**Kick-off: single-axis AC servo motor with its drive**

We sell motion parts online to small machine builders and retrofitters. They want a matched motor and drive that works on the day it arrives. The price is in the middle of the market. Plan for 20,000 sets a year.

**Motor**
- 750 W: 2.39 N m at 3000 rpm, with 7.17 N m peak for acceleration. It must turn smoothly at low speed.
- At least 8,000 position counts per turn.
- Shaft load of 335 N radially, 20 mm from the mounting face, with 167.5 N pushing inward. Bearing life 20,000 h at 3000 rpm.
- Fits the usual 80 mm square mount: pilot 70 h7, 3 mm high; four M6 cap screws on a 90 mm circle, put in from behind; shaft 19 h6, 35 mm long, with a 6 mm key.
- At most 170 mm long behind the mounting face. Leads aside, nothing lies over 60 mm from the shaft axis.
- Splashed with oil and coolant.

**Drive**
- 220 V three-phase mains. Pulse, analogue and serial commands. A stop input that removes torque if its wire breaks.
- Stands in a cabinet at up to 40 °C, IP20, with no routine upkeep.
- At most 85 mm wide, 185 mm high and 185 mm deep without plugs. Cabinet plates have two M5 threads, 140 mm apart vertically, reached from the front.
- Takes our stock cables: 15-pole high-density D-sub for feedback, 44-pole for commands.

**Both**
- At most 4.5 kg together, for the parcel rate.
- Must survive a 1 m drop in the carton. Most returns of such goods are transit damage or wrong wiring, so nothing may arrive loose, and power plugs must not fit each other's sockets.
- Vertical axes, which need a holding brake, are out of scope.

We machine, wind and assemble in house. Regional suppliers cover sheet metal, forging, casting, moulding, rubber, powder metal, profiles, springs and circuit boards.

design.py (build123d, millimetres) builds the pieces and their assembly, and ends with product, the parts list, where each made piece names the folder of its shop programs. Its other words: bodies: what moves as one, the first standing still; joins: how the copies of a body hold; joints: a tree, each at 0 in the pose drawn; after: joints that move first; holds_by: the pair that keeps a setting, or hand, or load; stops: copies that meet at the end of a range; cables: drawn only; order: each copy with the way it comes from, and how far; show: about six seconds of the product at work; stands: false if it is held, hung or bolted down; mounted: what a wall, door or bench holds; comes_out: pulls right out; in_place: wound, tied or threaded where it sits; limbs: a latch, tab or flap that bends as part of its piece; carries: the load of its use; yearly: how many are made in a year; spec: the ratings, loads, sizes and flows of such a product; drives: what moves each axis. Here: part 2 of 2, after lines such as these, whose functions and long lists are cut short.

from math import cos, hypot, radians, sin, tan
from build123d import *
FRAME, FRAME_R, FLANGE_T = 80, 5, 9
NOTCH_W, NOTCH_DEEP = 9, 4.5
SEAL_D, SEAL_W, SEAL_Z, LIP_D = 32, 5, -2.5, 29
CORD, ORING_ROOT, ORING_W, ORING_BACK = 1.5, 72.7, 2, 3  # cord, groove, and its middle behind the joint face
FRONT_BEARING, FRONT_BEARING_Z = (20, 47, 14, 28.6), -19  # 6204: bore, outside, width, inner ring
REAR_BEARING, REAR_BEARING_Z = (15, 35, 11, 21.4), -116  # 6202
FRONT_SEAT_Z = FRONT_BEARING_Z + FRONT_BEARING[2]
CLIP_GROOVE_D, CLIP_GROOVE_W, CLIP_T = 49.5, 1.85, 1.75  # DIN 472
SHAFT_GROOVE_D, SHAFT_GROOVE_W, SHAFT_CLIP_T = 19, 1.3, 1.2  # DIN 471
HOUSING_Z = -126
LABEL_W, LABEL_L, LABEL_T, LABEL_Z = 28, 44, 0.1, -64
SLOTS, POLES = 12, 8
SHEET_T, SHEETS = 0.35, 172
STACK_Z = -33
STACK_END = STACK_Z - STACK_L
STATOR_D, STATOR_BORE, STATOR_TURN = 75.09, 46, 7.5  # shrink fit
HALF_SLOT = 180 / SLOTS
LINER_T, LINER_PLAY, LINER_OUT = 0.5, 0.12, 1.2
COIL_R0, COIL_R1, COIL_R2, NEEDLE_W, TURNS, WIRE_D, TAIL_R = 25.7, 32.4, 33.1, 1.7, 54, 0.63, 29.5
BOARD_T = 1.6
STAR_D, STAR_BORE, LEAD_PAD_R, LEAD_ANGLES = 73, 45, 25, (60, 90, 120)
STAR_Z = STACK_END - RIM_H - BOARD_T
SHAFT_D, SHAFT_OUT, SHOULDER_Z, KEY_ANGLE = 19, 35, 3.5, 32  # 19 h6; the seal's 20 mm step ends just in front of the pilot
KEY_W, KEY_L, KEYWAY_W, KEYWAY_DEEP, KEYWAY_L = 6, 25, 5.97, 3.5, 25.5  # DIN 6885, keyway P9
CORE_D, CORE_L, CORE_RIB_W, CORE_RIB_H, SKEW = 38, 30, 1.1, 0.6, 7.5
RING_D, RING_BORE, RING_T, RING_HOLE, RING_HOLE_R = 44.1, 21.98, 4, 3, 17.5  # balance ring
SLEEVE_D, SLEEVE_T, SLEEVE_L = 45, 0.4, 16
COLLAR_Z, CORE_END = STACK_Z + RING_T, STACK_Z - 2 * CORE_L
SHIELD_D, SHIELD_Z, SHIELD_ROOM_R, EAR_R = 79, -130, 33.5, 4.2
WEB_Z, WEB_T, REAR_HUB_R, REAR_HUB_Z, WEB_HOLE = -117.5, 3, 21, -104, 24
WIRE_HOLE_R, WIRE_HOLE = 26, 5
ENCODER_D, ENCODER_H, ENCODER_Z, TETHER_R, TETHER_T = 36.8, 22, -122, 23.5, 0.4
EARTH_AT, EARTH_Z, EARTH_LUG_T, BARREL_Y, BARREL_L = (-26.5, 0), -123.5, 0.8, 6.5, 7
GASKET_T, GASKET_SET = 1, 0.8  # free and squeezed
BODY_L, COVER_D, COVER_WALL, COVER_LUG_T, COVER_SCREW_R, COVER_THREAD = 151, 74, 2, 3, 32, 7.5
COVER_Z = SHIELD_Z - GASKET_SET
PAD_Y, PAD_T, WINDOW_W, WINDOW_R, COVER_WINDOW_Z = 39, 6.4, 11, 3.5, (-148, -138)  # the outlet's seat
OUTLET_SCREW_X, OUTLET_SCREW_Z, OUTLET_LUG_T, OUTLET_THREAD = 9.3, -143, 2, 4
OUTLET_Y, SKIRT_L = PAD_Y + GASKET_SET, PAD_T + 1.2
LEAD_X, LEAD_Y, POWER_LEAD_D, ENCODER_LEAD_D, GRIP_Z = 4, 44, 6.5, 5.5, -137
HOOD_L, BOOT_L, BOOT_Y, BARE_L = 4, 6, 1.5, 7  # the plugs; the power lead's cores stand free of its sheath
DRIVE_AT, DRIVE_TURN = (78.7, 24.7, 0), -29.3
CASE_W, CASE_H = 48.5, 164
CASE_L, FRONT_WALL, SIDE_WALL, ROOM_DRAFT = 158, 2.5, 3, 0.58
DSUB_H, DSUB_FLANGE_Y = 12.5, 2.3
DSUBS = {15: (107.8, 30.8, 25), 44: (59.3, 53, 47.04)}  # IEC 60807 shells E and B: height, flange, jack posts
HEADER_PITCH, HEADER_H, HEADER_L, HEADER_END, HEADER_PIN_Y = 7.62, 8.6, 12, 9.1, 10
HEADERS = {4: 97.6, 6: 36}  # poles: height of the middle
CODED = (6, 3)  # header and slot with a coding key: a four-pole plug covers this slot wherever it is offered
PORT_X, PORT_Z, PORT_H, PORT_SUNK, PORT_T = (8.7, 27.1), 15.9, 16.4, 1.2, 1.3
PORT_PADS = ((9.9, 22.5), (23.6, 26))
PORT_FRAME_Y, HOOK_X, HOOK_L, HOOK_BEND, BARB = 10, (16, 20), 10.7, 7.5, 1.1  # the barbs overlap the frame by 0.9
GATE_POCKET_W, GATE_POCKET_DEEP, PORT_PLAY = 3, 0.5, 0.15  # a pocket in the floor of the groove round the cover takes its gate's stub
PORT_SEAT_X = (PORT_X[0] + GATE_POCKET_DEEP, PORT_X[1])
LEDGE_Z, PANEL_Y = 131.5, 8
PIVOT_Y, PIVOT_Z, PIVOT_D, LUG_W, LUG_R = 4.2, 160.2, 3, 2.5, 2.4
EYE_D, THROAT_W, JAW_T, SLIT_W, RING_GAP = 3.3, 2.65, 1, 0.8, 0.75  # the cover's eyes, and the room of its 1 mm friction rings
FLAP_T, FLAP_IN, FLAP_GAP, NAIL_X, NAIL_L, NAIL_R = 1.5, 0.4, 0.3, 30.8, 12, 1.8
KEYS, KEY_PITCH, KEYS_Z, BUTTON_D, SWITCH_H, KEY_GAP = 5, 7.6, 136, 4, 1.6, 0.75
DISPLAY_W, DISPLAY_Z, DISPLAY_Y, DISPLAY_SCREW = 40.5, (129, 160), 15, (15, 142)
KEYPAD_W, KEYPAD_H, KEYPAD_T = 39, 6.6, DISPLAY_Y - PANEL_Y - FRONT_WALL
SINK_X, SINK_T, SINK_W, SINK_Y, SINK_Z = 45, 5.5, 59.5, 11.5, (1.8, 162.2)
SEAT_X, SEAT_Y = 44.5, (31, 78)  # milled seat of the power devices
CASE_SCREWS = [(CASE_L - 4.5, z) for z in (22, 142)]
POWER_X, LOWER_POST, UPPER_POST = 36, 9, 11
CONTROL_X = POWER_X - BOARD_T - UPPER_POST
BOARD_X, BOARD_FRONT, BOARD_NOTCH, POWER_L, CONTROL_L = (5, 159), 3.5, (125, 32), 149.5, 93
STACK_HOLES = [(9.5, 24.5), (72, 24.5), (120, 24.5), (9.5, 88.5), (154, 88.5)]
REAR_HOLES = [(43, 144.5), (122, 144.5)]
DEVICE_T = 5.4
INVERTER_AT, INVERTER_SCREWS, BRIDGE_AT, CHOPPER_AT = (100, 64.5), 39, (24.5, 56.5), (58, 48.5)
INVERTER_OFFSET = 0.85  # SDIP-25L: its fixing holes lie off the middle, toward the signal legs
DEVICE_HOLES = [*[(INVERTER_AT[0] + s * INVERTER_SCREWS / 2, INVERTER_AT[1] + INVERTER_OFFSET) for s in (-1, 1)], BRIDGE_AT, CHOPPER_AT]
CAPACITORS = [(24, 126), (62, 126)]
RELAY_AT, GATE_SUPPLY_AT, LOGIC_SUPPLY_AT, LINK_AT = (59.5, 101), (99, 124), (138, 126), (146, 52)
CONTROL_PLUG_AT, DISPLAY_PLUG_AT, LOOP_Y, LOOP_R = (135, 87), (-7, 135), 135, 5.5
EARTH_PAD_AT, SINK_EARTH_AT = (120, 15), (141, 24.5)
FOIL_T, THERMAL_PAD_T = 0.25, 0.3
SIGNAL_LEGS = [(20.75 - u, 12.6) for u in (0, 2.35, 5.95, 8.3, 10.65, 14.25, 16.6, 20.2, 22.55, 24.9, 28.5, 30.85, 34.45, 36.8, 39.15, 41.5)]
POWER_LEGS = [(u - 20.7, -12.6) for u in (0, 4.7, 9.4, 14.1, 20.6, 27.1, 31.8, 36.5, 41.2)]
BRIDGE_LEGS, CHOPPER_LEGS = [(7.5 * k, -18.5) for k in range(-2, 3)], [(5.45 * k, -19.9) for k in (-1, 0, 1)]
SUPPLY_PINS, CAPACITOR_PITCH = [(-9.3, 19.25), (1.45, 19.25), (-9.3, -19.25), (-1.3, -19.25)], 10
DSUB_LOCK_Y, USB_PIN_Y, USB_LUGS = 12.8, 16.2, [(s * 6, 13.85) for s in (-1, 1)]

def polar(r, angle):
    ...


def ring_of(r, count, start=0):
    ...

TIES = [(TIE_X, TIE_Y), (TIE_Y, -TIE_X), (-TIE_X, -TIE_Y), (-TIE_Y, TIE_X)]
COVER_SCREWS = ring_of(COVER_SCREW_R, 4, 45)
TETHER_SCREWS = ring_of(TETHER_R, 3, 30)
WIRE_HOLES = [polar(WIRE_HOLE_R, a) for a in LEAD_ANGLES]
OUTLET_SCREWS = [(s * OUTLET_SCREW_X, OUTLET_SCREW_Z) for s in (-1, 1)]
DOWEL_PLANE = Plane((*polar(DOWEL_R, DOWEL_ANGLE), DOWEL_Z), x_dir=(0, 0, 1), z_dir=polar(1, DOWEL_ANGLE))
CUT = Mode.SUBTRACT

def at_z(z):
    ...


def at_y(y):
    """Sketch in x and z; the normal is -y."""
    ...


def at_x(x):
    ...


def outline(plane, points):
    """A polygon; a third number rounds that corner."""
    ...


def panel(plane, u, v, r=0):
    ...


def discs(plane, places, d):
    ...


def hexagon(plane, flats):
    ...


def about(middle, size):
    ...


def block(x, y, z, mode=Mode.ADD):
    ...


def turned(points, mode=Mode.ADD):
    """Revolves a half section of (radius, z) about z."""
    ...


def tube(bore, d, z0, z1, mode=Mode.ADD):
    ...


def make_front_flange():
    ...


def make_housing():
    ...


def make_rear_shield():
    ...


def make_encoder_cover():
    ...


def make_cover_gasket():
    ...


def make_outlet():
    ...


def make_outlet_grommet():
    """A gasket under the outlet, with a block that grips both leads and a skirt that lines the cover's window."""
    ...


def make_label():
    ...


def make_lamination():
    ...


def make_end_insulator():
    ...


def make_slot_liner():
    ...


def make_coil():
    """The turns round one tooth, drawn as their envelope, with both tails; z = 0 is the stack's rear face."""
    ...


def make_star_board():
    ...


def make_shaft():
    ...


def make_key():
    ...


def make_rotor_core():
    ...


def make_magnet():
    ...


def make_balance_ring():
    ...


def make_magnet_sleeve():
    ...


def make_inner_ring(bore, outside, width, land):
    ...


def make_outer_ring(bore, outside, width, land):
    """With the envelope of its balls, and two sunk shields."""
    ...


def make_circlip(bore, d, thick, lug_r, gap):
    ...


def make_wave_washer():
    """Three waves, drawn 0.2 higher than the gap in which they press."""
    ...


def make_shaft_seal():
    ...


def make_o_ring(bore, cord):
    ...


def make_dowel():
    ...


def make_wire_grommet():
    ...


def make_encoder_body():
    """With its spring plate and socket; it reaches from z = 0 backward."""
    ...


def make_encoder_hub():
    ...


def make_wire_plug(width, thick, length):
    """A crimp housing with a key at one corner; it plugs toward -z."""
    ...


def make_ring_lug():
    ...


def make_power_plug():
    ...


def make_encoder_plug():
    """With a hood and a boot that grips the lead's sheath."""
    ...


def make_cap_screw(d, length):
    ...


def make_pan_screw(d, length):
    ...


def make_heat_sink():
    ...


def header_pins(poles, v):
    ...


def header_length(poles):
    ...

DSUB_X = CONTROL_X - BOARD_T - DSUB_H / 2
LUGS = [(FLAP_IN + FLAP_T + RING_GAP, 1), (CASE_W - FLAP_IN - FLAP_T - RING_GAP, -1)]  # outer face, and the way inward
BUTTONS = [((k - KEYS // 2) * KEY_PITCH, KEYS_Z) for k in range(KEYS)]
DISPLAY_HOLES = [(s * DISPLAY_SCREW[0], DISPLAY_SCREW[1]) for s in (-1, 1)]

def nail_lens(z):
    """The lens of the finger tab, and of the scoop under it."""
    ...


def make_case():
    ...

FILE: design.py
def make_display_cover():
    foot, rear, throat_y = LEDGE_Z + FLAP_GAP, PANEL_Y - FLAP_GAP, PIVOT_Y + EYE_D / 3
    with BuildPart() as p:
        with BuildSketch(at_x(FLAP_IN)):
            add(outline(Plane.XY, [(0, foot), (PANEL_Y, foot + 0.2), (PANEL_Y, foot + 6), (rear, foot + 7), (rear, CASE_H - 0.4, 3.4), (FLAP_T, CASE_H - 0.2), (FLAP_T, CASE_H), (0, CASE_H)]))
            with Locations((PIVOT_Y, PIVOT_Z)):  # eyes that snap over the pivots
                Circle(EYE_D / 2, mode=CUT)
            mouth = [(PIVOT_Y, THROAT_W / 2), (throat_y, THROAT_W / 2), (PANEL_Y, EYE_D / 2 + 0.1)]
            add(outline(Plane.XY, [(y, PIVOT_Z + s * v) for s in (-1, 1) for y, v in mouth[::s]]), mode=CUT)
            with BuildLine(mode=Mode.PRIVATE):  # a slit lets the lower jaw spring
                slit = CenterArc((PIVOT_Y, PIVOT_Z), (EYE_D + SLIT_W) / 2 + JAW_T, 227, 113)
            SlotArc(slit, SLIT_W, mode=CUT)
        extrude(amount=CASE_W - 2 * FLAP_IN)
        left, right, lean = FLAP_IN, CASE_W - FLAP_IN, 0.1
        extrude(outline(at_z(foot), [(left, 0), (right, 0), (right - lean, PANEL_Y + 1), (right - FLAP_T + lean, PANEL_Y + 1), (right - FLAP_T, FLAP_T),
                                     (left + FLAP_T, FLAP_T), (left + FLAP_T - lean, PANEL_Y + 1), (left + lean, PANEL_Y + 1)]), CASE_H - foot, mode=Mode.INTERSECT)
        add(split(nail_lens(foot + 0.1), at_z(foot), mode=Mode.PRIVATE).split(at_y(0.8)))
    return p.part


def make_port_cover():
    """A plate with a raised square and a grip bar, and two hooks."""
    x, z, tip = (PORT_SEAT_X[0] + PORT_PLAY, PORT_SEAT_X[1] - PORT_PLAY), about(PORT_Z, PORT_H - 2 * PORT_PLAY), FRONT_WALL + HOOK_L
    with BuildPart() as p:
        extrude(panel(at_y(PORT_SUNK), x, z), -PORT_T)
        for pad in PORT_PADS:
            extrude(panel(at_y(PORT_SUNK), pad, about(PORT_Z, PORT_H - 2.4), 0.3), PORT_SUNK, taper=2)
        for edge, way in zip(z, (1, -1)):  # hooks with a ramp each way, tapered to clear the socket as they bend
            hook = [(FRONT_WALL, 0), (PORT_FRAME_Y, -0.05), (PORT_FRAME_Y + BARB, -BARB), (PORT_FRAME_Y + BARB + 0.5, -BARB), (tip, -0.05),
                    (tip, 0.5), (PORT_FRAME_Y, 0.9), (FRONT_WALL, 1.1)]
            extrude(outline(at_x(HOOK_X[0]), [(y, edge + way * v) for y, v in hook]), HOOK_X[1] - HOOK_X[0])
        for side, way in zip(HOOK_X, (1, -1)):  # draft on their flanks
            extrude(outline(Plane.XY, [(side, FRONT_WALL), (side, PORT_FRAME_Y + 5), (side + way * 0.2, PORT_FRAME_Y + 5)]), 2 * PORT_Z, mode=CUT)
    return p.part


def make_keypad():
    """Five buttons on a skin, each with a plunger; z = 0 lies on the display board."""
    high = KEYPAD_T
    with BuildPart() as p:
        extrude(panel(Plane.XY, about(0, KEYPAD_W), about(KEYS_Z, KEYPAD_H), 1), high)
        extrude(panel(Plane.XY, about(0, KEYPAD_W - 2), about(KEYS_Z, KEYPAD_H - 2), 0.5), high - 0.7, mode=CUT)
        extrude(discs(at_z(high), BUTTONS, BUTTON_D), FRONT_WALL + 1.5, taper=2)
        fillet(p.edges().group_by(Axis.Z)[-1], 0.6)
        extrude(discs(at_z(high), BUTTONS, 2.2), SWITCH_H + KEY_GAP - high, taper=3)
    return p.part


def board_corners(length):
    (x0, x1), (notch_x, notch_y) = BOARD_X, BOARD_NOTCH
    return [(x0, BOARD_FRONT), (notch_x, BOARD_FRONT), (notch_x, notch_y, 1.5), (x1, notch_y), (x1, length), (x0, length)]


def control_corners():
    """Set back behind the port's frame."""
    back, top = PORT_FRAME_Y + 0.5, PORT_Z + PORT_H / 2 + 4
    return [(BOARD_X[0], back), (top, back, 1), (top, BOARD_FRONT), *board_corners(CONTROL_L)[1:]]


def make_power_board():
    with BuildPart() as p:
        extrude(outline(Plane.XY, board_corners(POWER_L)), BOARD_T)
        extrude(discs(Plane.XY, STACK_HOLES + REAR_HOLES, 3.2), BOARD_T, mode=CUT)
        extrude(discs(Plane.XY, DEVICE_HOLES, 6.4), BOARD_T, mode=CUT)  # a driver reaches the devices' screws
        extrude(discs(Plane.XY, [EARTH_PAD_AT], 2), BOARD_T, mode=CUT)
        for at, pins, d in ((INVERTER_AT, SIGNAL_LEGS, 1.1), (INVERTER_AT, POWER_LEGS, 1.5), (BRIDGE_AT, BRIDGE_LEGS, 1.4), (CHOPPER_AT, CHOPPER_LEGS, 1.5),
                            (GATE_SUPPLY_AT, SUPPLY_PINS, 1.5), *((c, [(0, y) for y in about(0, CAPACITOR_PITCH)], 2) for c in CAPACITORS),
                            *(((z, HEADER_PIN_Y), header_pins(poles, 0), 1.4) for poles, z in HEADERS.items())):
            extrude(discs(Plane((*at, 0)), pins, d), BOARD_T, mode=CUT)
    return p.part


def make_control_board():
    with BuildPart() as p:
        extrude(outline(Plane.XY, control_corners()), BOARD_T)
        extrude(discs(Plane.XY, STACK_HOLES + [(DSUBS[n][0] + x, DSUB_LOCK_Y) for n in DSUBS for x, _ in jack_places(n)], 3.2), BOARD_T, mode=CUT)
        extrude(discs(Plane((PORT_Z, 0, 0)), USB_LUGS, 2.3), BOARD_T, mode=CUT)
    return p.part


def make_display_board():
    with BuildPart() as p:
        extrude(panel(Plane.XY, about(0, DISPLAY_W), DISPLAY_Z), BOARD_T)
        extrude(discs(Plane.XY, DISPLAY_HOLES, 2.5), BOARD_T, mode=CUT)
    return p.part


def foil_corners():
    """From the devices' seat to the board's rear edge, notched round four standoffs."""
    (x0, x1), front, step, rear = BOARD_X, SEAT_Y[1] + 2, STACK_HOLES[-1][1] + 5, REAR_HOLES[0][1] - 5
    line = [(x0, step), (x0 + 10, step), (x0 + 10, front), (x1 - 10, front), (x1 - 10, step), (x1, step), (x1, POWER_L)]
    for x, _ in REAR_HOLES[::-1]:
        line += [(x + 5, POWER_L), (x + 5, rear), (x - 5, rear), (x - 5, POWER_L)]
    return [(x, y, 2) for x, y in [*line, (x0, POWER_L)]]


def make_insulating_sheet():
    with BuildPart() as p:
        extrude(outline(Plane.XY, foil_corners()), FOIL_T)
    return p.part


# ======== Drive: bought parts, each standing on its board at z = 0 ========
def dee(y, pins, inset):
    """A D-sub's outline, wide side away from the board."""
    half, high = (DSUBS[pins][2] - 7.9) / 2 - inset, 3.95 - inset
    lean, mid, r = 2 * high * tan(radians(10)), DSUB_H / 2, 2.5 - inset
    return outline(at_y(y), [(lean - half, mid - high, r), (half - lean, mid - high, r), (half, mid + high, r), (-half, mid + high, r)])


def jack_places(pins):
    return [(s * DSUBS[pins][2] / 2, DSUB_H / 2) for s in (-1, 1)]


def make_dsub_shell(pins):
    with BuildPart() as p:
        extrude(panel(at_y(DSUB_FLANGE_Y), about(0, DSUBS[pins][1]), (0, DSUB_H), 1), 0.8)
        extrude(dee(DSUB_FLANGE_Y, pins, 0), 6.6)
        extrude(dee(DSUB_FLANGE_Y, pins, 0.6), 6.6, mode=CUT)
        extrude(discs(at_y(DSUB_FLANGE_Y), jack_places(pins), 3.1), 0.8, mode=CUT)
    return p.part


def make_dsub_body(pins):
    rows = {15: ((5, 0.57), (5, -0.57), (5, 0.57)), 44: ((14, 0.57), (15, -0.57), (15, 0.57))}[pins]
    contacts = [((k - (n - 1) / 2) * 2.29 - shift, DSUB_H / 2 + (row - 1) * 1.98) for row, (n, shift) in enumerate(rows) for k in range(n)]
    with BuildPart() as p:
        block(about(0, DSUBS[pins][1]), (DSUB_FLANGE_Y, 8.5), (0, DSUB_H))
        block(about(0, DSUBS[pins][1]), (8.5, 17), (0, 2.5))
        block(about(0, DSUBS[pins][2] - 7), (8.5, 17), (0, DSUB_H - 1))
        extrude(dee(DSUB_FLANGE_Y, pins, 0.6), 6.7)
        extrude(discs(at_y(DSUB_FLANGE_Y - 6.7), contacts, 1.2), -5, mode=CUT)
        extrude(discs(at_y(DSUB_FLANGE_Y), jack_places(pins), 2.84), -6.2, mode=CUT)
    return p.part


def make_post(flats, length, d, stud, deep):
    """A hexagon post on z = 0 with a stud below and a thread in its top."""
    with BuildPart() as p:
        extrude(hexagon(Plane.XY, flats), length)
        turned([(flats / 2 - 0.1, length), (flats, length - flats / 3), (flats, length)], CUT)
        tube(0, d, -stud, 0)
        tube(0, d, length - deep, length, CUT)
    return p.part


def make_header(poles):
    pins = header_pins(poles, 3.8)
    nuts = [(s * (pins[-1][0] + 6.2), 4) for s in (-1, 1)]
    with BuildPart() as p:
        block(about(0, header_length(poles)), (0, HEADER_L), (0, HEADER_H))
        block(about(0, 2 * pins[-1][0] + 5.6), (0, 8), (2.2, 7.2), CUT)
        extrude(discs(at_y(0), pins, 5.4), -8, mode=CUT)  # scallops that key the plug
        for k, (x, _) in enumerate(pins):  # slots for the plug's ribs
            if (poles, k) != CODED:
                block(about(x, 1.6), (0, 8), (7.2, 7.9), CUT)
        extrude(discs(at_y(8), pins, 1.1), 6.5)
        extrude(discs(at_y(0), nuts, 2.5), -7, mode=CUT)
        extrude(discs(at_y(0), nuts, 4), -0.5, mode=CUT)
    return p.part


def make_usb_socket():
    with BuildPart() as p:
        block(about(0, 12), (4.5, 20.8), (0, 10.9))
        extrude(outline(at_y(4.5), [(-4.2, 1.6), (4.2, 1.6), (4.2, 7.8), (2.8, 9.4), (-2.8, 9.4), (-4.2, 7.8)]), -9, mode=CUT)  # USB 2.0 type B
        block(about(0, 5.6), (5.5, 13.5), (3.9, 7.1))
    return p.part


def power_device(x, y, holes, legs, foot=0):
    """A flat package on the sink's seat at z = 0, its legs bent up through the power board, which rests on their shoulders."""
    with BuildPart() as p:
        extrude(panel(at_z(foot), x, y, 0.5), DEVICE_T - foot)
        extrude(discs(Plane.XY, holes, 3.3), DEVICE_T, mode=CUT)
        with BuildSketch(at_z(2.4)):
            with Locations(*[(u, v - 2.5 * v / abs(v)) for u, v in legs]):
                Rectangle(0.8, 5)
        extrude(amount=0.5)
        for width, beyond in ((1.8, 0), (0.8, BOARD_T + 1)):
            with BuildSketch(at_z(2.4)):
                with Locations(*legs):
                    Rectangle(width, 0.5)
            extrude(amount=SEAT_X - POWER_X - 2.4 + beyond)
    return p.part


def make_inverter():
    return power_device(about(0, 44.4), about(0, 22), [(x, INVERTER_OFFSET) for x in about(0, INVERTER_SCREWS)], SIGNAL_LEGS + POWER_LEGS)


def make_bridge():
    return power_device(about(0, 35), (-14.5, 10.5), [(0, 0)], BRIDGE_LEGS)


def make_chopper():
    return power_device(about(0, 15.6), (-16, 5), [(0, 0)], CHOPPER_LEGS, THERMAL_PAD_T)


def make_thermal_pad():
    with BuildPart() as p:
        extrude(panel(Plane.XY, about(0, 20), (-17.5, 7.5), 0.5), THERMAL_PAD_T)
        tube(0, 3.1, 0, THERMAL_PAD_T, CUT)
    return p.part


def make_capacitor():
    with BuildPart() as p:
        turned([(0, 0), (17.5, 0, 1), (17.5, 3), (16.7, 4), (17.5, 5), (17.5, 30, 1.5), (0, 30)])
    return p.part


def make_potted(x, y, high):
    with BuildPart() as p:
        extrude(panel(Plane.XY, about(0, x), about(0, y), 0.8), high)
    return p.part


def link_pins(z):
    with BuildSketch(at_z(z)) as s:
        with GridLocations(2.54, 2.54, 2, 10):
            Rectangle(0.64, 0.64)
    return s.sketch


def make_link_header():
    with BuildPart() as p:
        block(about(0, 5.08), about(0, 25.4), (0, 2.5))
        extrude(link_pins(2.5), 6)
    return p.part


def make_link_socket():
    with BuildPart() as p:
        block(about(0, 5.08), about(0, 25.4), (2.5, UPPER_POST))
        extrude(link_pins(2.5), 6.5, mode=CUT)
    return p.part


def make_wire_socket():
    """Open toward +z."""
    with BuildPart() as p:
        block(about(0, 10.8), about(0, 4.3), (0, 4.1))
        block(about(0, 8.8), about(0, 3), (1, 4.1), CUT)
    return p.part


# ======== Places ========
MOTOR = Location((0, 0, FRAME / 2), (90, 0, 0))
STATOR = MOTOR * Rot(0, 0, STATOR_TURN)
ROTOR = MOTOR * Rot(0, 0, KEY_ANGLE)
BACKWARD = Rot(0, 180, 0)
DRIVE = Location(DRIVE_AT, (0, 0, DRIVE_TURN))
DISPLAY = DRIVE * Location((CASE_W / 2, DISPLAY_Y + BOARD_T, 0), (90, 0, 0))


def upright(x, height=0, depth=0):
    """A place on a plane of the drive that faces left."""
    return DRIVE * Plane((x, depth, height), x_dir=(0, 0, 1), z_dir=(-1, 0, 0)).location


POWER_TOP, CONTROL_TOP = POWER_X - BOARD_T, CONTROL_X - BOARD_T
SOCKET_X = CONTROL_TOP - 2.15
CONTROL_SOCKET = upright(SOCKET_X, *CONTROL_PLUG_AT) * Rot(-90, 0, 0)
EARTHS = [MOTOR * Pos(*EARTH_AT, EARTH_Z) * BACKWARD, upright(SINK_X, *SINK_EARTH_AT) * Rot(0, 0, 90)]
DISPLAY_SOCKET = DISPLAY * Pos(*DISPLAY_PLUG_AT) * BACKWARD

# The hank of the two leads: (point, heading).
POWER_LEAD = [
    ((-4, 131, 84), (0, -20, 0)), ((-7.5, 113.5, 87.5), (-7, -16, 9)), ((-14.5, 97.5, 97), (-9, -16, 7)), ((-25.5, 83, 102), (-12, -15, 5)),
    ((-36, 67, 108), (-9, -17, 7)), ((-45, 50, 110.5), (-7, -18, -5)), ((-48, 36, 99.5), (1, -9, -18)), ((-44.5, 36, 80.5), (6, 9, -17)),
    ((-40, 51.5, 70.5), (4, 20, -3)), ((-33.5, 69.5, 70.5), (5, 19, 4)), ((-32, 88, 74.5), (0, 20, 0)), ((-32.5, 107, 70.5), (0, 20, -3)),
    ((-33.5, 125, 75), (-2, 15, 13)), ((-37, 132, 92.5), (-4, -2, 19)), ((-40.5, 121.5, 108), (-2, -17, 10)), ((-40, 103, 109.5), (2, -19, -6)),
    ((-36.5, 85.5, 101.5), (5, -17, -7)), ((-29.5, 67.5, 101), (5, -17, 6)), ((-28, 51.5, 108), (-1, -20, 4)), ((-30, 33.5, 103.5), (-2, -14, -14)),
    ((-32, 27.5, 85.5), (-2, 5, -19)), ((-33, 40, 72), (0, 19, -7)), ((-32, 59, 73.5), (2, 17, 10)), ((-30, 75.5, 85), (3, 16, 11)),
    ((-25.5, 91, 94.5), (7, 17, 9)), ((-15, 106.5, 101.5), (13, 15, 5)), ((-1.5, 123, 106), (8, 18, 3)),
]
ENCODER_LEAD = [
    ((4, 131, 84), (0, -20, 0)), ((-0.5, 113, 86), (-9, -17, 4)), ((-10.5, 97, 91.5), (-10, -16, 7)), ((-19.5, 81.5, 98.5), (-9, -16, 8)),
    ((-29.5, 66.5, 107), (-10, -16, 6)), ((-38.5, 50.5, 112), (-8, -17, 5)), ((-39.5, 31.5, 111), (6, -17, -8)), ((-29, 22.5, 99.5), (13, 0, -15)),
    ((-18.5, 32.5, 87.5), (6, 18, -7)), ((-18, 51.5, 86.5), (-2, 20, 1)), ((-18.5, 90.5, 87), (2, 20, -1)), ((-14.5, 109.5, 84), (5, 19, -3)),
    ((-12, 128, 87.5), (-3, 16, 12)), ((-19, 135.5, 102.5), (-11, -2, 17)), ((-30, 124, 113), (-9, -18, 2)), ((-34.5, 107, 107.5), (-3, -17, -10)),
    ((-37.5, 92.5, 95.5), (-2, -11, -17)), ((-38.5, 82, 79), (0, -15, -13)), ((-38, 64, 76), (0, -19, 7)), ((-40, 53, 90.5), (-4, -2, 19)),
    ((-43.5, 61.5, 106.5), (0, 17, 11)), ((-37.5, 78.5, 109.5), (11, 15, -4)), ((-25, 93, 106), (11, 16, 2)), ((-17, 110, 110.5), (4, 19, 0)),
]
TWIST_TIE = [
    ((-27, 78, 111), (19, 0, -7)), ((-16.5, 78, 101.5), (7, 0, -19)), ((-15, 78, 86), (-7, 0, -19)), ((-22, 78, 81.5), (-20, 0, 0)),
    ((-35, 78, 85.5), (-15, 0, 13)), ((-41, 78, 101), (-2, 0, 20)), ((-40, 78, 112), (14, 0, 14)), ((-29, 79.5, 112), (19, 0, -7)),
]


def lead_end(lead, roll):
    """A place at a lead's end: z along the lead, x level, then rolled."""
    end, way = lead[-1]
    return Plane(end, x_dir=(way[1], -way[0], 0), z_dir=way).location * Rot(0, 0, roll)


POWER_PLUG = lead_end(POWER_LEAD, 140) * Pos(0, 0, BARE_L)
ENCODER_PLUG = lead_end(ENCODER_LEAD, 14) * Pos(0, -BOOT_Y, HOOD_L + BOOT_L)

if __name__ == "__main__":
    lamination, insulator, liner, coil = make_lamination(), make_end_insulator(), make_slot_liner(), make_coil()
    core, magnet, ring, sleeve = make_rotor_core(), make_magnet(), make_balance_ring(), make_magnet_sleeve()
    o_ring, friction_ring, grommet, capacitor = make_o_ring(72.5, CORD), make_o_ring(PIVOT_D, 1), make_wire_grommet(), make_capacitor()
    earth_lug, pan4x6 = make_ring_lug(), make_pan_screw(4, 6)
    m4x16, m4x12, m3x10, m25x6 = make_cap_screw(4, 16), make_cap_screw(4, 12), make_cap_screw(3, 10), make_cap_screw(2.5, 6)
    pan3x4, pan3x6, pan3x10, tapping = make_pan_screw(3, 4), make_pan_screw(3, 6), make_pan_screw(3, 10), make_pan_screw(2.2, 6.5)
    lower_post, upper_post, jack_post = make_post(5.5, LOWER_POST, 3, 5, 6), make_post(5.5, UPPER_POST, 3, 6, 6), make_post(4.75, 5, 2.84, 6, 4)
    display_plug = make_wire_plug(8.84, 3.04, 5.5)
    assembly = Compound(children=[
        MOTOR * make_housing(),  # Housing-1
        MOTOR * make_front_flange(),  # Front flange-1
        MOTOR * make_rear_shield(),  # Rear shield-1
        MOTOR * make_encoder_cover(),  # Encoder cover-1
        MOTOR * Pos(0, 0, SHIELD_Z - (GASKET_T + GASKET_SET) / 2) * make_cover_gasket(),  # Cover gasket-1
        MOTOR * make_outlet(),  # Outlet-1
        MOTOR * make_outlet_grommet(),  # Outlet grommet-1
        MOTOR * Location((0, FRAME / 2, LABEL_Z), (-90, 0, 0)) * make_label(),  # Label-1
        *[MOTOR * Pos(0, 0, z) * o_ring for z in (-FLANGE_T - ORING_BACK, HOUSING_Z + ORING_BACK)],  # O-ring
        *[MOTOR * Pos(*t, -NOTCH_DEEP) * m4x16 for t in TIES],  # Flange screw
        *[MOTOR * Pos(*t, SHIELD_Z) * BACKWARD * m4x12 for t in TIES],  # Shield screw
        *[MOTOR * Pos(*c, COVER_Z - COVER_LUG_T) * BACKWARD * m3x10 for c in COVER_SCREWS],  # Cover screw
        *[MOTOR * Location((x, OUTLET_Y + OUTLET_LUG_T, z), (-90, 0, 0)) * m25x6 for x, z in OUTLET_SCREWS],  # Outlet screw
        *[STATOR * Pos(0, 0, STACK_END + k * SHEET_T) * lamination for k in range(SHEETS)],  # Lamination
        MOTOR * DOWEL_PLANE.location * make_dowel(),  # Stator dowel-1
        STATOR * Pos(0, 0, STACK_Z) * insulator,  # End insulator-1
        STATOR * Pos(0, 0, STACK_END) * BACKWARD * insulator,  # End insulator-2
        *[STATOR * Location((0, 0, STACK_END - LINER_OUT), (0, 0, (2 * k + 1) * HALF_SLOT)) * liner for k in range(SLOTS)],  # Slot liner
        *[STATOR * Location((0, 0, STACK_END), (0, 0, 2 * (k + 2) * HALF_SLOT)) * coil for k in range(SLOTS)],  # Coil
        MOTOR * Pos(0, 0, STAR_Z) * make_star_board(),  # Star board-1
        *[MOTOR * Pos(*w, WEB_Z - WEB_T) * grommet for w in WIRE_HOLES],  # Wire grommet
        *[place * earth_lug for place in EARTHS],  # Earth lug
        *[place * Pos(0, 0, EARTH_LUG_T) * pan4x6 for place in EARTHS],  # Earth screw
        ROTOR * make_shaft(),  # Shaft-1
        ROTOR * Pos(0, SHAFT_D / 2 - KEYWAY_DEEP, SHAFT_OUT - KEYWAY_L + KEY_L / 2) * make_key(),  # Key-1
        *[ROTOR * Location((0, 0, STACK_Z - (row + 1) * CORE_L), (0, 0, row * SKEW)) * core for row in (0, 1)],  # Rotor core
        *[ROTOR * Location((0, 0, STACK_Z - (row + 1) * CORE_L), (0, 0, row * SKEW + k * 360 / POLES)) * magnet for row in (0, 1) for k in range(POLES)],  # Magnet
        *[ROTOR * Pos(0, 0, z) * ring for z in (STACK_Z, CORE_END - RING_T)],  # Balance ring
        *[ROTOR * Pos(0, 0, z) * sleeve for z in (COLLAR_Z - SLEEVE_L, CORE_END - RING_T)],  # Magnet sleeve
        MOTOR * Pos(0, 0, FRONT_BEARING_Z) * make_inner_ring(*FRONT_BEARING),  # Front bearing inner ring-1
        MOTOR * Pos(0, 0, FRONT_BEARING_Z) * make_outer_ring(*FRONT_BEARING),  # Front bearing outer ring-1
        MOTOR * Pos(0, 0, REAR_BEARING_Z) * make_inner_ring(*REAR_BEARING),  # Rear bearing inner ring-1
        MOTOR * Pos(0, 0, REAR_BEARING_Z) * make_outer_ring(*REAR_BEARING),  # Rear bearing outer ring-1
        MOTOR * Pos(0, 0, FRONT_BEARING_Z - CLIP_T) * make_circlip(41.5, CLIP_GROOVE_D, CLIP_T, 20.6, 9),  # Bore circlip-1
        MOTOR * Pos(0, 0, FRONT_SEAT_Z) * make_circlip(SHAFT_GROOVE_D, 24, SHAFT_CLIP_T, 11.9, 2),  # Shaft circlip-1
        MOTOR * Pos(0, 0, WEB_Z - 0.1) * make_wave_washer(),  # Wave washer-1
        MOTOR * Pos(0, 0, SEAL_Z) * make_shaft_seal(),  # Shaft seal-1
        MOTOR * Pos(0, 0, ENCODER_Z) * make_encoder_body(),  # Encoder body-1
        MOTOR * Pos(0, 0, ENCODER_Z) * make_encoder_hub(),  # Encoder hub-1
        MOTOR * Pos(0, 0, ENCODER_Z - ENCODER_H) * BACKWARD * make_cap_screw(4, 10),  # Hub screw-1
        *[MOTOR * Pos(*t, ENCODER_Z - TETHER_T) * BACKWARD * pan3x4 for t in TETHER_SCREWS],  # Encoder screw
        MOTOR * Location((LEAD_X, 18.5, ENCODER_Z - 18), (-90, 0, 0)) * make_wire_plug(11.04, 3.44, 5),  # Encoder wire plug-1
        POWER_PLUG * make_power_plug(),  # Power plug-1
        ENCODER_PLUG * make_encoder_plug(),  # Encoder plug-1
        DRIVE * make_heat_sink(),  # Heat sink-1
        DRIVE * make_case(),  # Case-1
        DRIVE * make_display_cover(),  # Display cover-1
        *[upright(x - way * RING_GAP / 2, PIVOT_Z, PIVOT_Y) * friction_ring for x, way in LUGS],  # Friction ring
        DRIVE * make_port_cover(),  # Port cover-1
        *[upright(0, z, y) * pan3x6 for y, z in CASE_SCREWS],  # Case screw
        upright(SINK_X) * make_insulating_sheet(),  # Insulating sheet-1
        upright(SEAT_X, *INVERTER_AT) * make_inverter(),  # Inverter module-1
        upright(SEAT_X, *BRIDGE_AT) * make_bridge(),  # Rectifier-1
        upright(SEAT_X, *CHOPPER_AT) * make_thermal_pad(),  # Thermal pad-1
        upright(SEAT_X, *CHOPPER_AT) * make_chopper(),  # Braking transistor-1
        *[upright(SEAT_X - DEVICE_T, *h) * pan3x10 for h in DEVICE_HOLES],  # Device screw
        *[upright(SINK_X, *h) * lower_post for h in STACK_HOLES + REAR_HOLES],  # Lower standoff
        upright(POWER_X) * make_power_board(),  # Power board-1
        upright(POWER_X, HEADERS[4]) * BACKWARD * make_header(4),  # Motor header-1
        upright(POWER_X, HEADERS[6]) * BACKWARD * make_header(6),  # Mains header-1
        *[upright(POWER_TOP, *c) * capacitor for c in CAPACITORS],  # Bus capacitor
        upright(POWER_TOP, *RELAY_AT) * make_potted(29, 12.7, 15.7),  # Charging relay-1
        upright(POWER_TOP, *GATE_SUPPLY_AT) * make_potted(25.4, 45.7, 21.5),  # Gate supply-1
        upright(POWER_TOP, *LOGIC_SUPPLY_AT) * make_potted(31.8, 20.3, 12),  # Logic supply-1
        upright(POWER_TOP, *LINK_AT) * make_link_header(),  # Link header-1
        upright(POWER_TOP, *LINK_AT) * make_link_socket(),  # Link socket-1
        *[upright(POWER_TOP, *h) * upper_post for h in STACK_HOLES],  # Upper standoff
        upright(CONTROL_X) * make_control_board(),  # Control board-1
        *[upright(x, *h) * pan3x6 for x, holes in ((POWER_TOP, REAR_HOLES), (CONTROL_TOP, STACK_HOLES)) for h in holes],  # Board screw
        upright(CONTROL_TOP, DSUBS[44][0]) * make_dsub_shell(44),  # CN1 shell-1
        upright(CONTROL_TOP, DSUBS[44][0]) * make_dsub_body(44),  # CN1 socket-1
        upright(CONTROL_TOP, DSUBS[15][0]) * make_dsub_shell(15),  # CN2 shell-1
        upright(CONTROL_TOP, DSUBS[15][0]) * make_dsub_body(15),  # CN2 socket-1
        *[DRIVE * Location((DSUB_X, DSUB_FLANGE_Y - 0.8, DSUBS[n][0] + u), (90, 0, 0)) * jack_post for n in DSUBS for u, _ in jack_places(n)],  # Jack post
        upright(CONTROL_TOP, PORT_Z) * make_usb_socket(),  # CN3 socket-1
        CONTROL_SOCKET * make_wire_socket(),  # Control lead socket-1
        DISPLAY * make_display_board(),  # Display board-1
        DISPLAY * Pos(0, 0, BOARD_T) * make_keypad(),  # Keypad-1
        DISPLAY_SOCKET * make_wire_socket(),  # Display lead socket-1
        *[place * Pos(0, 0, 1) * display_plug for place in (CONTROL_SOCKET, DISPLAY_SOCKET)],  # Display lead plug
        *[DISPLAY * Pos(*h) * BACKWARD * tapping for h in DISPLAY_HOLES],  # Display screw
    ])


# ======== The product ========
def copies(name, count, first=1):
    return [f"{name}-{k}" for k in range(first, first + count)]


def point(place, *xyz):
    return [round(v, 3) for v in (place * Pos(*xyz)).position]


def heading(place, *xyz):
    return [round(v, 6) for v in (place * Pos(*xyz)).position - place.position]


def cable(d, finish, place, route):
    return {"d": d, "finish": finish, "through": [["frame", point(place, *p), heading(place, *h)] for p, h in route]}


def put(names, way, travel):
    return {"put": [names] if isinstance(names, str) else names, "from": way, "travel": travel}


def made(folder, material, finish, **more):
    return {"folder": folder, "material": material, "finish": finish, **more}


def bought(name, material, finish, grams, **more):
    return {"bought": name, "material": material, "finish": finish, "grams": grams, **more}


def post_threads(d, pitch, length, stud, deep):
    return [{"male": True, "d": d, "pitch": pitch, "from": [0, 0, 0], "to": [0, 0, -stud]},
            {"male": False, "d": d, "pitch": pitch, "from": [0, 0, length], "to": [0, 0, length - deep]}]


def jack_threads(pins):
    return [{"male": False, "d": 2.84, "pitch": 0.635, "from": [x, DSUB_FLANGE_Y, z], "to": [x, 8.5, z]} for x, z in jack_places(pins)]  # 4-40 UNC


def into_lead(x, y):
    """A wire's last half turn, up through the cover's window into the power lead."""
    z = sum(COVER_WINDOW_Z) / 2 + LEAD_Y - 1 - y
    return [((x, y - 15, z + 6), (0, 0, -1)), ((x, y - 8.5, z), (0, 1, 0)), ((x - 1, y, GRIP_Z), (0, 0, 1))]


def phase_wire(angle, x, y):
    return [((*polar(LEAD_PAD_R, angle), STAR_Z), (0, 0, -1)), ((*polar(WIRE_HOLE_R, angle), WEB_Z + 1), (0, 0, -1)),
            ((*polar(WIRE_HOLE_R, angle), WEB_Z - WEB_T - 1), (0, 0, -1)), *into_lead(x, y)]

def display_wire(aside):
    """With a quarter twist and a loop, 170 long: it is plugged in while the case is still 75 short of home."""
    z, wall = CONTROL_PLUG_AT[0] + aside, SOCKET_X - 2 * LOOP_R
    return [((CASE_W / 2 + DISPLAY_PLUG_AT[0] + aside, DISPLAY_Y + BOARD_T + 6.5, DISPLAY_PLUG_AT[1]), (0, 1, 0)), ((wall, LOOP_Y / 2, z), (0, 1, 0)),
            ((wall, LOOP_Y, z), (0, 1, 0)), ((wall + LOOP_R, LOOP_Y + LOOP_R, z), (1, 0, 0)), ((SOCKET_X, LOOP_Y, z), (0, -1, 0)),
            ((SOCKET_X, CONTROL_PLUG_AT[1] + 6.5, z), (0, -1, 0))]


def sink_earth_wire():
    """An arch from the power board's earth pad down into the lug on the heat sink."""
    pad, lug = Vector(EARTH_PAD_AT), Vector(SINK_EARTH_AT) - (BARREL_Y, 0)
    crown = (pad + lug) / 2 + (0, 0, (lug - pad).length / 2)
    return [(pad, (0, 0, 1)), (crown, (lug - pad).normalized()), (lug, (0, 0, -1)), (lug + (0, 0, POWER_TOP - SINK_X + BARREL_L), (0, 0, -1))]


FRONT, REAR, ABOVE = [0, -1, 0], [0, 1, 0], [0, 0, 1]
LEFT, RIGHT, FACE, BACK = (heading(DRIVE, *v) for v in ((-1, 0, 0), (1, 0, 0), (0, -1, 0), (0, 1, 0)))
LAMINATIONS, LINERS, COILS, MAGNETS = copies("Lamination", SHEETS), copies("Slot liner", SLOTS), copies("Coil", SLOTS), copies("Magnet", 2 * POLES)
ON_POWER_BOARD = ["Bus capacitor-1", "Bus capacitor-2", "Charging relay-1", "Gate supply-1", "Logic supply-1", "Link header-1"]
POWER_DEVICES = ["Inverter module-1", "Rectifier-1", "Braking transistor-1"]

product = {
    "name": "AC servo motor, 80 mm, 750 W, with 220 V drive",
    "yearly": 20000,
    "pieces": {
        "Housing": made("housing", "aluminium 6063-T6", "black paint"),
        "Front flange": made("front_flange", "aluminium A380", "aluminium", inside="black paint"),  # turned faces bright, cast faces black
        "Rear shield": made("rear_shield", "aluminium A380", "black paint"),
        "Encoder cover": made("encoder_cover", "aluminium A380", "black paint"),
        "Cover gasket": made("cover_gasket", "rubber NBR", "black rubber"),
        "Outlet": made("outlet", "PA6-GF30 V0", "black plastic"),
        "Outlet grommet": made("outlet_grommet", "rubber NBR", "black rubber"),
        "Label": made("label", "PET", "white plastic"),
        "Lamination": made("lamination", "electrical steel M270-35A", "steel"),  # sold annealed and insulated
        "End insulator": made("end_insulator", "PBT-GF30 V0", "#e6e0cc plastic"),
        "Slot liner": made("slot_liner", "PET", "#efe9d2 plastic"),
        "Star board": made("star_board", "FR4", "green plastic"),
        "Shaft": made("shaft", "steel C45", "steel"),
        "Rotor core": made("rotor_core", "sintered steel", "steel"),
        "Balance ring": made("balance_ring", "aluminium 6061-T6", "aluminium"),
        "Magnet sleeve": made("magnet_sleeve", "stainless steel 304", "stainless steel"),
        "Heat sink": made("heat_sink", "aluminium 6063-T6", "aluminium"),
        "Case": made("case", "PC-ABS V0", "#202126 plastic"),
        "Display cover": made("display_cover", "PC", "#2f2c2c plastic"),  # smoke-tinted: the digits shine through
        "Port cover": made("port_cover", "PC-ABS V0", "#202126 plastic"),
        "Keypad": made("keypad", "silicone", "grey rubber"),
        "Insulating sheet": made("insulating_sheet", "PET", "#efe9d2 plastic"),
        "Power board": made("power_board", "FR4", "green plastic"),
        "Control board": made("control_board", "FR4", "green plastic"),
        "Display board": made("display_board", "FR4", "green plastic"),
        "Coil": bought(f"enamelled copper wire {WIRE_D} mm, class F, {TURNS} turns", "copper", "copper", 23),
        "Magnet": bought("NdFeB N38SH magnet tile 30 x 14.1 x 3, nickel plated", "NdFeB", "nickel", 7.8),
        "O-ring": {"bought": "ORING 72.5x1.5", "material": "rubber NBR"},
        "Friction ring": {"bought": "ORING 3x1", "material": "silicone"},
        "Stator dowel": {"bought": "ISO2338 3x4"},
        "Flange screw": {"bought": "ISO4762 M4x16", "finish": "zinc steel"},
        "Shield screw": {"bought": "ISO4762 M4x12", "finish": "zinc steel"},
        "Cover screw": {"bought": "ISO4762 M3x10", "finish": "zinc steel"},
        "Outlet screw": {"bought": "ISO4762 M2.5x6", "finish": "blackened steel"},
        "Hub screw": {"bought": "ISO4762 M4x10"},
        "Encoder screw": {"bought": "ISO7045 M3x4"},
        "Earth screw": {"bought": "ISO7045 M4x6"},
        "Case screw": {"bought": "ISO7045 M3x6"},
        "Board screw": {"bought": "ISO7045 M3x6"},
        "Device screw": {"bought": "ISO7045 M3x10"},
        "Display screw": {"bought": "TAPPING 2.2x6.5"},
        "Front bearing inner ring": {"bought": "BEARING 6204"},
        "Front bearing outer ring": {"bought": "BEARING 6204", "grams": 75},
        "Rear bearing inner ring": {"bought": "BEARING 6202"},
        "Rear bearing outer ring": {"bought": "BEARING 6202", "grams": 31},
        "Bore circlip": bought("circlip DIN 472 47 x 1.75", "spring steel", "blackened steel", 7, flexible=True),
        "Shaft circlip": bought("circlip DIN 471 20 x 1.2", "spring steel", "blackened steel", 1.4, flexible=True),
        "Wave washer": bought("wave spring washer 34 x 28.4 x 0.4, free height 3", "spring steel", "blackened steel", 0.9, flexible=True),
        "Shaft seal": bought("radial shaft seal 20 x 32 x 5, NBR", "rubber NBR", "black rubber", 4),
        "Key": bought("parallel key DIN 6885 6 x 6 x 25 with jacking hole", "steel C45", "steel", 6.3),
        "Wire grommet": bought("rubber grommet for a 5 mm hole in 3 mm", "rubber NBR", "black rubber", 0.2),
        "Earth lug": bought("toothed ring terminal M4, angled, for 0.5 to 1.5 mm2", "phosphor bronze", "tin", 0.7),
        "Encoder body": bought("optical encoder 2500 lines with UVW, 5 V 100 mA, 9 mm hollow shaft", "aluminium", "dark grey plastic", 33),
        "Encoder hub": bought("optical encoder 2500 lines with UVW, 5 V 100 mA, 9 mm hollow shaft", "brass", "brass", 12),
        "Encoder wire plug": bought("crimp plug, 2 x 8 ways, 1.25 pitch, keyed", "PA6", "white plastic", 0.4),
        "Power plug": bought("plug, 4 ways, 4.14 pitch, 600 V 9 A", "PA6", "black plastic", 3),
        "Encoder plug": bought("plug, 15 ways, 4.14 pitch", "PA6", "black plastic", 8),
        "Inverter module": bought("IGBT inverter module STGIPS20K60, 600 V 18 A", "epoxy", "black plastic", 14),
        "Rectifier": bought("three-phase bridge GUO40-08NO1, 800 V 40 A", "epoxy", "black plastic", 9),
        "Braking transistor": bought("IGBT IRG4PF50W, 900 V 28 A, TO-247", "epoxy", "black plastic", 6),
        "Thermal pad": bought("insulating thermal pad for TO-247", "silicone", "grey rubber", 0.3),
        "Bus capacitor": bought("electrolytic capacitor 390 uF 450 V, 35 x 30", "aluminium", "#1c2440 plastic", 42),
        "Charging relay": bought("relay Schrack RT1, 12 V coil, 12 A", "PBT", "black plastic", 14),
        "Gate supply": bought("flyback module IRM-10-15, 15 V 10 W", "PBT", "black plastic", 40),
        "Logic supply": bought("insulating converter TRI 10-1211, 15 V to 5 V 2 A", "PBT", "black plastic", 16),
        "Motor header": bought("flanged header, 4 poles, 7.62 pitch, 400 V 12 A", "PA6", "#e4e6da plastic", 5),
        "Mains header": bought("flanged header, 6 poles, 7.62 pitch, 400 V 12 A, coding key in slot 4", "PA6", "#e4e6da plastic", 7),
        "Link header": bought("pin header 2 x 10, 2.54 pitch", "PBT", "black plastic", 1.2),
        "Link socket": bought("pin socket 2 x 10, 2.54 pitch", "PBT", "black plastic", 1.6),
        "CN1 shell": bought("D-sub HD socket, 44 ways, angled", "steel", "nickel", 6),
        "CN1 socket": bought("D-sub HD socket, 44 ways, angled", "PBT", "black plastic", 12, threads=jack_threads(44)),
        "CN2 shell": bought("D-sub HD socket, 15 ways, angled", "steel", "nickel", 3),
        "CN2 socket": bought("D-sub HD socket, 15 ways, angled", "PBT", "black plastic", 6, threads=jack_threads(15)),
        "CN3 socket": bought("USB B socket, angled", "brass", "nickel", 3.5),
        "Jack post": bought("D-sub jack post 4-40 UNC", "brass", "nickel", 0.9, threads=post_threads(2.84, 0.635, 5, 6, 4)),
        "Lower standoff": bought("hexagon standoff M3 x 9, male-female", "brass", "brass", 2, threads=post_threads(3, 0.5, LOWER_POST, 5, 6)),
        "Upper standoff": bought("hexagon standoff M3 x 11, male-female", "brass", "brass", 2.4, threads=post_threads(3, 0.5, UPPER_POST, 6, 6)),
        "Control lead socket": bought("socket JST GH, 6 ways, side entry", "PA6", "white plastic", 0.2),
        "Display lead socket": bought("socket JST GH, 6 ways, top entry", "PA6", "white plastic", 0.2),
        "Display lead plug": bought("crimp plug JST GH, 6 ways", "PBT", "white plastic", 0.2),
    },
    "bodies": {
        "frame": ["Housing-1"],
        "rotor": ["Shaft-1", "Key-1", *copies("Rotor core", 2), *MAGNETS, *copies("Balance ring", 2), *copies("Magnet sleeve", 2),
                  "Front bearing inner ring-1", "Rear bearing inner ring-1", "Shaft circlip-1", "Encoder hub-1", "Hub screw-1"],
        "flap": ["Display cover-1"],
        "cap": ["Port cover-1"],
    },
    # Thread locker secures the motor's screws and the drive's device screws, board screws and standoffs.
    "joins": [
        *[[a, b, "weld"] for a, b in zip(LAMINATIONS, LAMINATIONS[1:])],
        *[[piece, "Housing-1", "press"] for piece in (*LAMINATIONS, "Stator dowel-1")],  # the stack is shrunk into the heated housing
        # It is the impregnating varnish that bonds insulators, liners and coils to the stack
        ["End insulator-1", LAMINATIONS[-1], "glue"], ["End insulator-2", LAMINATIONS[0], "glue"],
        *[[liner, coil, "glue"] for liner, coil in zip(LINERS[2:] + LINERS[:2], COILS)],
        *[[coil, "End insulator-1", "glue"] for coil in COILS],
        *[[coil, "Star board-1", "solder"] for coil in COILS],
        *[[piece, "Shaft-1", "press"] for piece in ("Key-1", *copies("Rotor core", 2), *copies("Balance ring", 2), "Front bearing inner ring-1", "Rear bearing inner ring-1")],
        *[[tile, f"Rotor core-{k // POLES + 1}", "glue"] for k, tile in enumerate(MAGNETS)],
        *[[f"Magnet sleeve-{k}", f"Balance ring-{k}", "glue"] for k in (1, 2)],  # the same resin fills the 0.1 gap over the magnets
        ["Shaft seal-1", "Front flange-1", "press"], ["Label-1", "Housing-1", "glue"], ["Insulating sheet-1", "Heat sink-1", "glue"],
        # A bead of silicone also steadies each bus capacitor
        *[[piece, "Power board-1", "solder"] for piece in (*ON_POWER_BOARD, *POWER_DEVICES, "Motor header-1", "Mains header-1")],
        *[[piece, "Control board-1", "solder"] for piece in ("CN1 socket-1", "CN2 socket-1", "CN3 socket-1", "Link socket-1", "Control lead socket-1")],
        ["Display lead socket-1", "Display board-1", "solder"],
        # These three plugs hold by their sprung contacts and a latch, and come out by hand
        ["Encoder wire plug-1", "Encoder body-1", "press"],
        ["Display lead plug-1", "Control lead socket-1", "press"], ["Display lead plug-2", "Display lead socket-1", "press"],
    ],
    "joints": [
        {"name": "shaft", "type": "hinge", "on": "frame", "moves": "rotor", "at": point(MOTOR, 0, 0, FRONT_BEARING_Z), "axis": FRONT},
        {"name": "display cover", "type": "hinge", "on": "frame", "moves": "flap", "at": point(DRIVE, CASE_W / 2, PIVOT_Y, PIVOT_Z), "axis": LEFT,
         "range": [0, 90], "holds_by": ["Friction ring-1", "Display cover-1"]},
        # Nobody presses the hooks first: their ramps bend them as a nail levers the cover out
        {"name": "port cover", "type": "slide", "on": "frame", "moves": "cap", "at": point(DRIVE, sum(PORT_X) / 2, 0, PORT_Z), "axis": FACE, "range": [0, 20],
         "comes_out": True, "after": {"lower hook": HOOK_BEND, "upper hook": HOOK_BEND}, "holds_by": ["Port cover-1", "Case-1"]},
    ],
    "limbs": [{"name": name, "of": "Port cover-1", "box": [[HOOK_X[0] - 1, FRONT_WALL + 0.1, z - 2], [HOOK_X[1] + 1, FRONT_WALL + HOOK_L + 0.2, z + 2]],
               "at": point(DRIVE, sum(HOOK_X) / 2, FRONT_WALL + 0.1, z), "axis": way, "range": [0, HOOK_BEND]}
              for name, way, z in zip(("lower hook", "upper hook"), (RIGHT, LEFT), about(PORT_Z, PORT_H - 1.3))],
    "stops": [{"joint": "display cover", "at": angle, "between": ["Display cover-1", "Case-1"]} for angle in (0, 90)],
    # Four coils a phase, in star: 53 V per 1000 rpm, 3.6 ohms between lines, 0.8 N m per ampere when warm; 3 A rated, 9 A peak.
    # Rated torque at 3000 rpm takes 170 V of the inverter's 210; peak torque holds to about 2800 rpm.
    "drives": [{"joint": "shaft", "by": [LAMINATIONS[SHEETS * 3 // 4], "Magnet-1"], "rated": 2.39, "peak": 7.17, "speed": 18000, "brake": False}],
    "carries": [{"on": ["Shaft-1"], "newtons": 335}],
    # Rails: mains 220 V AC, 4 A on three phases (7 A on one, for short duty), at R, S, T of the 12 A mains header, through 10 A fuses;
    #   bus 311 V, 3 A, from the rectifier and the 12 A charging relay, bled under 60 V in two minutes;
    #   15 V, 0.67 A, from the gate supply, for inverter, chopper, relay and logic supply; from it a 0.5 A regulator gives optocouplers and comparators 5 V;
    #   5 V, 1 A, insulated, from the logic supply, for encoder and control board; 3.3 V, 0.2 A, from a regulator on each of the two boards.
    # Motor: inverter module (18 A), motor header U, V, W, PE (12 A), the user's extension, power plug, power lead 4 x 0.75 mm2,
    #   red, white and black wire to the star board, green-yellow to the rear shield. 3 A rated, 9 A peak.
    # Earth: mains header PE to motor header PE; by a wire and screw of its own to the heat sink; by two standoffs to both D-sub shells.
    # Encoder: line receivers and 5 V at CN2, the user's extension, encoder plug, encoder lead of 15 cores, encoder wire plug.
    # Sensors: two Hall current sensors and two bus voltage comparators on the power board, through the link header.
    # Stop: the machine's stop button feeds an optocoupler at CN1; without that current the inverter's shutdown pin is low.
    # Braking resistor: the user's, across BK and P, switched by the braking transistor from 385 V. There is no holding brake and no fan.
    # Display and keys: six wires from the control board.
    # Heat: at the rated 3 A the inverter loses about 13 W and the rectifier 5 W, both into the heat sink;
    #   the warm motor loses about 65 W in its copper and 13 W in its iron, through its housing and the machine's flange.
    "cables": [
        cable(POWER_LEAD_D, "black rubber", Location(), [(point(MOTOR, -LEAD_X, LEAD_Y, GRIP_Z), FRONT), *POWER_LEAD]),
        cable(ENCODER_LEAD_D, "black plastic", Location(), [(point(MOTOR, LEAD_X, LEAD_Y, GRIP_Z), FRONT), *ENCODER_LEAD,
                                                            (point(ENCODER_PLUG, 0, BOOT_Y, 0), ENCODER_LEAD[-1][1])]),
        cable(1.2, "black plastic", Location(), TWIST_TIE),  # a twist tie round the hank
        cable(1.6, "red plastic", MOTOR, phase_wire(LEAD_ANGLES[0], -1.2, LEAD_Y + 1)),
        cable(1.6, "white plastic", MOTOR, phase_wire(LEAD_ANGLES[1], -1.2, LEAD_Y - 1)),
        cable(1.6, "black plastic", MOTOR, phase_wire(LEAD_ANGLES[2], -3, LEAD_Y + 1)),
        cable(1.6, "#8db600 plastic", MOTOR, [((EARTH_AT[0], BARREL_Y, EARTH_Z - BARREL_L), (0, 0, -1)), ((-21.5, 12.5, -139), (1, 1.2, 0)), ((-9, 22.5, -141), (1, 0.8, -0.3)),
                                              ((-3, 33, -143), (0, 1, 0)), ((-LEAD_X, LEAD_Y - 1, GRIP_Z), (0, 0, 1))]),
        cable(3, "grey plastic", MOTOR, [((LEAD_X, 23.5, ENCODER_Z - 18), (0, 1, 0)), ((2.3, 35.5, -144.5), (0, 1, 0)), ((LEAD_X, LEAD_Y, GRIP_Z), (0, 0, 1))]),
        *[cable(2.4, "white plastic", POWER_PLUG, [((0.6 * x, 0.6 * y, -BARE_L), (0, 0, 1)), ((x, y, 1), (0, 0, 1))]) for x, y in ring_of(2.93, 4, 45)],
        *[cable(0.8, "grey plastic", DRIVE, display_wire(1.25 * (k - 2.5))) for k in range(6)],
        cable(2.6, "#8db600 plastic", upright(POWER_TOP), sink_earth_wire()),
    ],
    "order": [
        {"put": ["Housing-1"]},
        {"group": "stator", "steps": [
            {"put": LAMINATIONS[:1]}, *[put(sheet, FRONT, 2) for sheet in LAMINATIONS[1:]],
            put("End insulator-1", FRONT, 15), put("End insulator-2", REAR, 15), put(LINERS, FRONT, 80),
            {"put": COILS, "in_place": "wound"}, put("Star board-1", REAR, 15)]},
        put("@stator", FRONT, 110), put("Stator dowel-1", heading(MOTOR, *DOWEL_PLANE.z_dir), 6),
        {"group": "shield", "steps": [{"put": ["Rear shield-1"]}, put("O-ring-2", FRONT, 25), put(copies("Wire grommet", 3), REAR, 20)]},
        put("@shield", REAR, 30), put(copies("Shield screw", 4), REAR, 20), put("Wave washer-1", FRONT, 120),
        {"group": "rotor", "steps": [
            {"put": ["Shaft-1"]}, put("Balance ring-1", REAR, 120), put("Rotor core-1", REAR, 120), put("Rotor core-2", REAR, 90),
            put(MAGNETS[POLES:], REAR, 90),
            *[put(tile, heading(ROTOR, *polar(1, k * 360 / POLES), 0), 10) for k, tile in enumerate(MAGNETS[:POLES])],
            put("Balance ring-2", REAR, 60), put("Magnet sleeve-1", FRONT, 90), put("Magnet sleeve-2", REAR, 70),
            put(["Rear bearing inner ring-1", "Rear bearing outer ring-1"], REAR, 45),
            {"group": "flange", "steps": [
                {"put": ["Front flange-1"]}, put(["Front bearing inner ring-1", "Front bearing outer ring-1"], REAR, 25),
                put("Bore circlip-1", REAR, 15), put("O-ring-1", REAR, 20)]},
            put("@flange", FRONT, 65), put("Shaft circlip-1", FRONT, 45), put("Shaft seal-1", FRONT, 45)]},
        put("@rotor", FRONT, 140), put(copies("Flange screw", 4), FRONT, 25), put("Key-1", heading(ROTOR, 0, 1, 0), 10),
        put(["Encoder body-1", "Encoder hub-1"], REAR, 30), put("Hub screw-1", REAR, 15), put(copies("Encoder screw", 3), REAR, 30),
        put("Earth lug-1", REAR, 30), put("Earth screw-1", REAR, 30), put("Encoder wire plug-1", ABOVE, 25),
        put("Cover gasket-1", REAR, 25), put("Encoder cover-1", REAR, 25), put(copies("Cover screw", 4), REAR, 30),
        put("Outlet grommet-1", ABOVE, 15), put("Outlet-1", ABOVE, 20), put(copies("Outlet screw", 2), ABOVE, 20),
        put("Label-1", ABOVE, 5), put("Encoder plug-1", heading(ENCODER_PLUG, 0, 0, 1), 20), put("Power plug-1", heading(POWER_PLUG, 0, 0, 1), 25),
        put("Heat sink-1", ABOVE, 20), put("Insulating sheet-1", LEFT, 50), put(copies("Lower standoff", 7), LEFT, 55),
        put("Thermal pad-1", LEFT, 50), put(POWER_DEVICES, LEFT, 50), put(copies("Device screw", 4), LEFT, 55),
        {"group": "power", "steps": [{"put": ["Power board-1"]}, put(ON_POWER_BOARD, LEFT, 15), put(["Motor header-1", "Mains header-1"], RIGHT, 15)]},
        put("@power", LEFT, 50), put(copies("Board screw", 2), LEFT, 45), put(copies("Upper standoff", 5), LEFT, 45),
        put("Earth lug-2", LEFT, 50), put("Earth screw-2", LEFT, 55),
        {"group": "control", "steps": [
            {"put": ["Control board-1"]}, put(["CN1 socket-1", "CN1 shell-1"], LEFT, 15), put(["CN2 socket-1", "CN2 shell-1"], LEFT, 15),
            put(["CN3 socket-1", "Control lead socket-1"], LEFT, 15), put("Link socket-1", RIGHT, 15), put(copies("Jack post", 4), FACE, 15)]},
        put("@control", LEFT, 40), put(copies("Board screw", 5, 3), LEFT, 30),
        put("Display lead plug-1", BACK, 10),  # it goes in when the case is half way on
        {"group": "case", "steps": [
            {"put": ["Case-1"]}, put("Keypad-1", BACK, 160),
            {"group": "display", "steps": [{"put": ["Display board-1"]}, put("Display lead socket-1", BACK, 10)]},
            put("@display", BACK, 160), put(copies("Display screw", 2), BACK, 160), put("Display lead plug-2", BACK, 160)]},
        put("@case", FACE, 175), put(copies("Case screw", 2), LEFT, 15), put("Port cover-1", FACE, 15),
        put("Friction ring-1", LEFT, 5), put("Friction ring-2", RIGHT, 5), put("Display cover-1", FACE, 15),
    ],
    "show": [{"move": {"display cover": 88}, "seconds": 1}, {"move": {"shaft": 90}, "seconds": 0.6}, {"move": {"shaft": 180}, "seconds": 0.6},
             {"move": {"shaft": 1080}, "seconds": 1.8, "steady": True}, {"move": {"shaft": 0}, "seconds": 1.6}, {"move": {"display cover": 0}, "seconds": 0.8}],
    "stands": False,
    "mounted": ["Front flange-1", "Heat sink-1"],
    # Mass: the motor's 2.9 kg, and an estimate of 1.1 kg for the drive. IP20 is the drive's; the motor is sealed.
    "spec": {"grams": 4000, "volts": 220, "watts": 750, "ip": 20, "mates": [["Front flange-1", "PCD 90"]],
             "loads": [{"on": "Shaft-1", "newtons": 335, "way": [0, 0, -1], "at": point(MOTOR, 0, 0, 20)}, {"on": "Shaft-1", "newtons": 167.5, "way": REAR},
                       {"joint": "shaft", "newton_metres": 7.17}]},
}
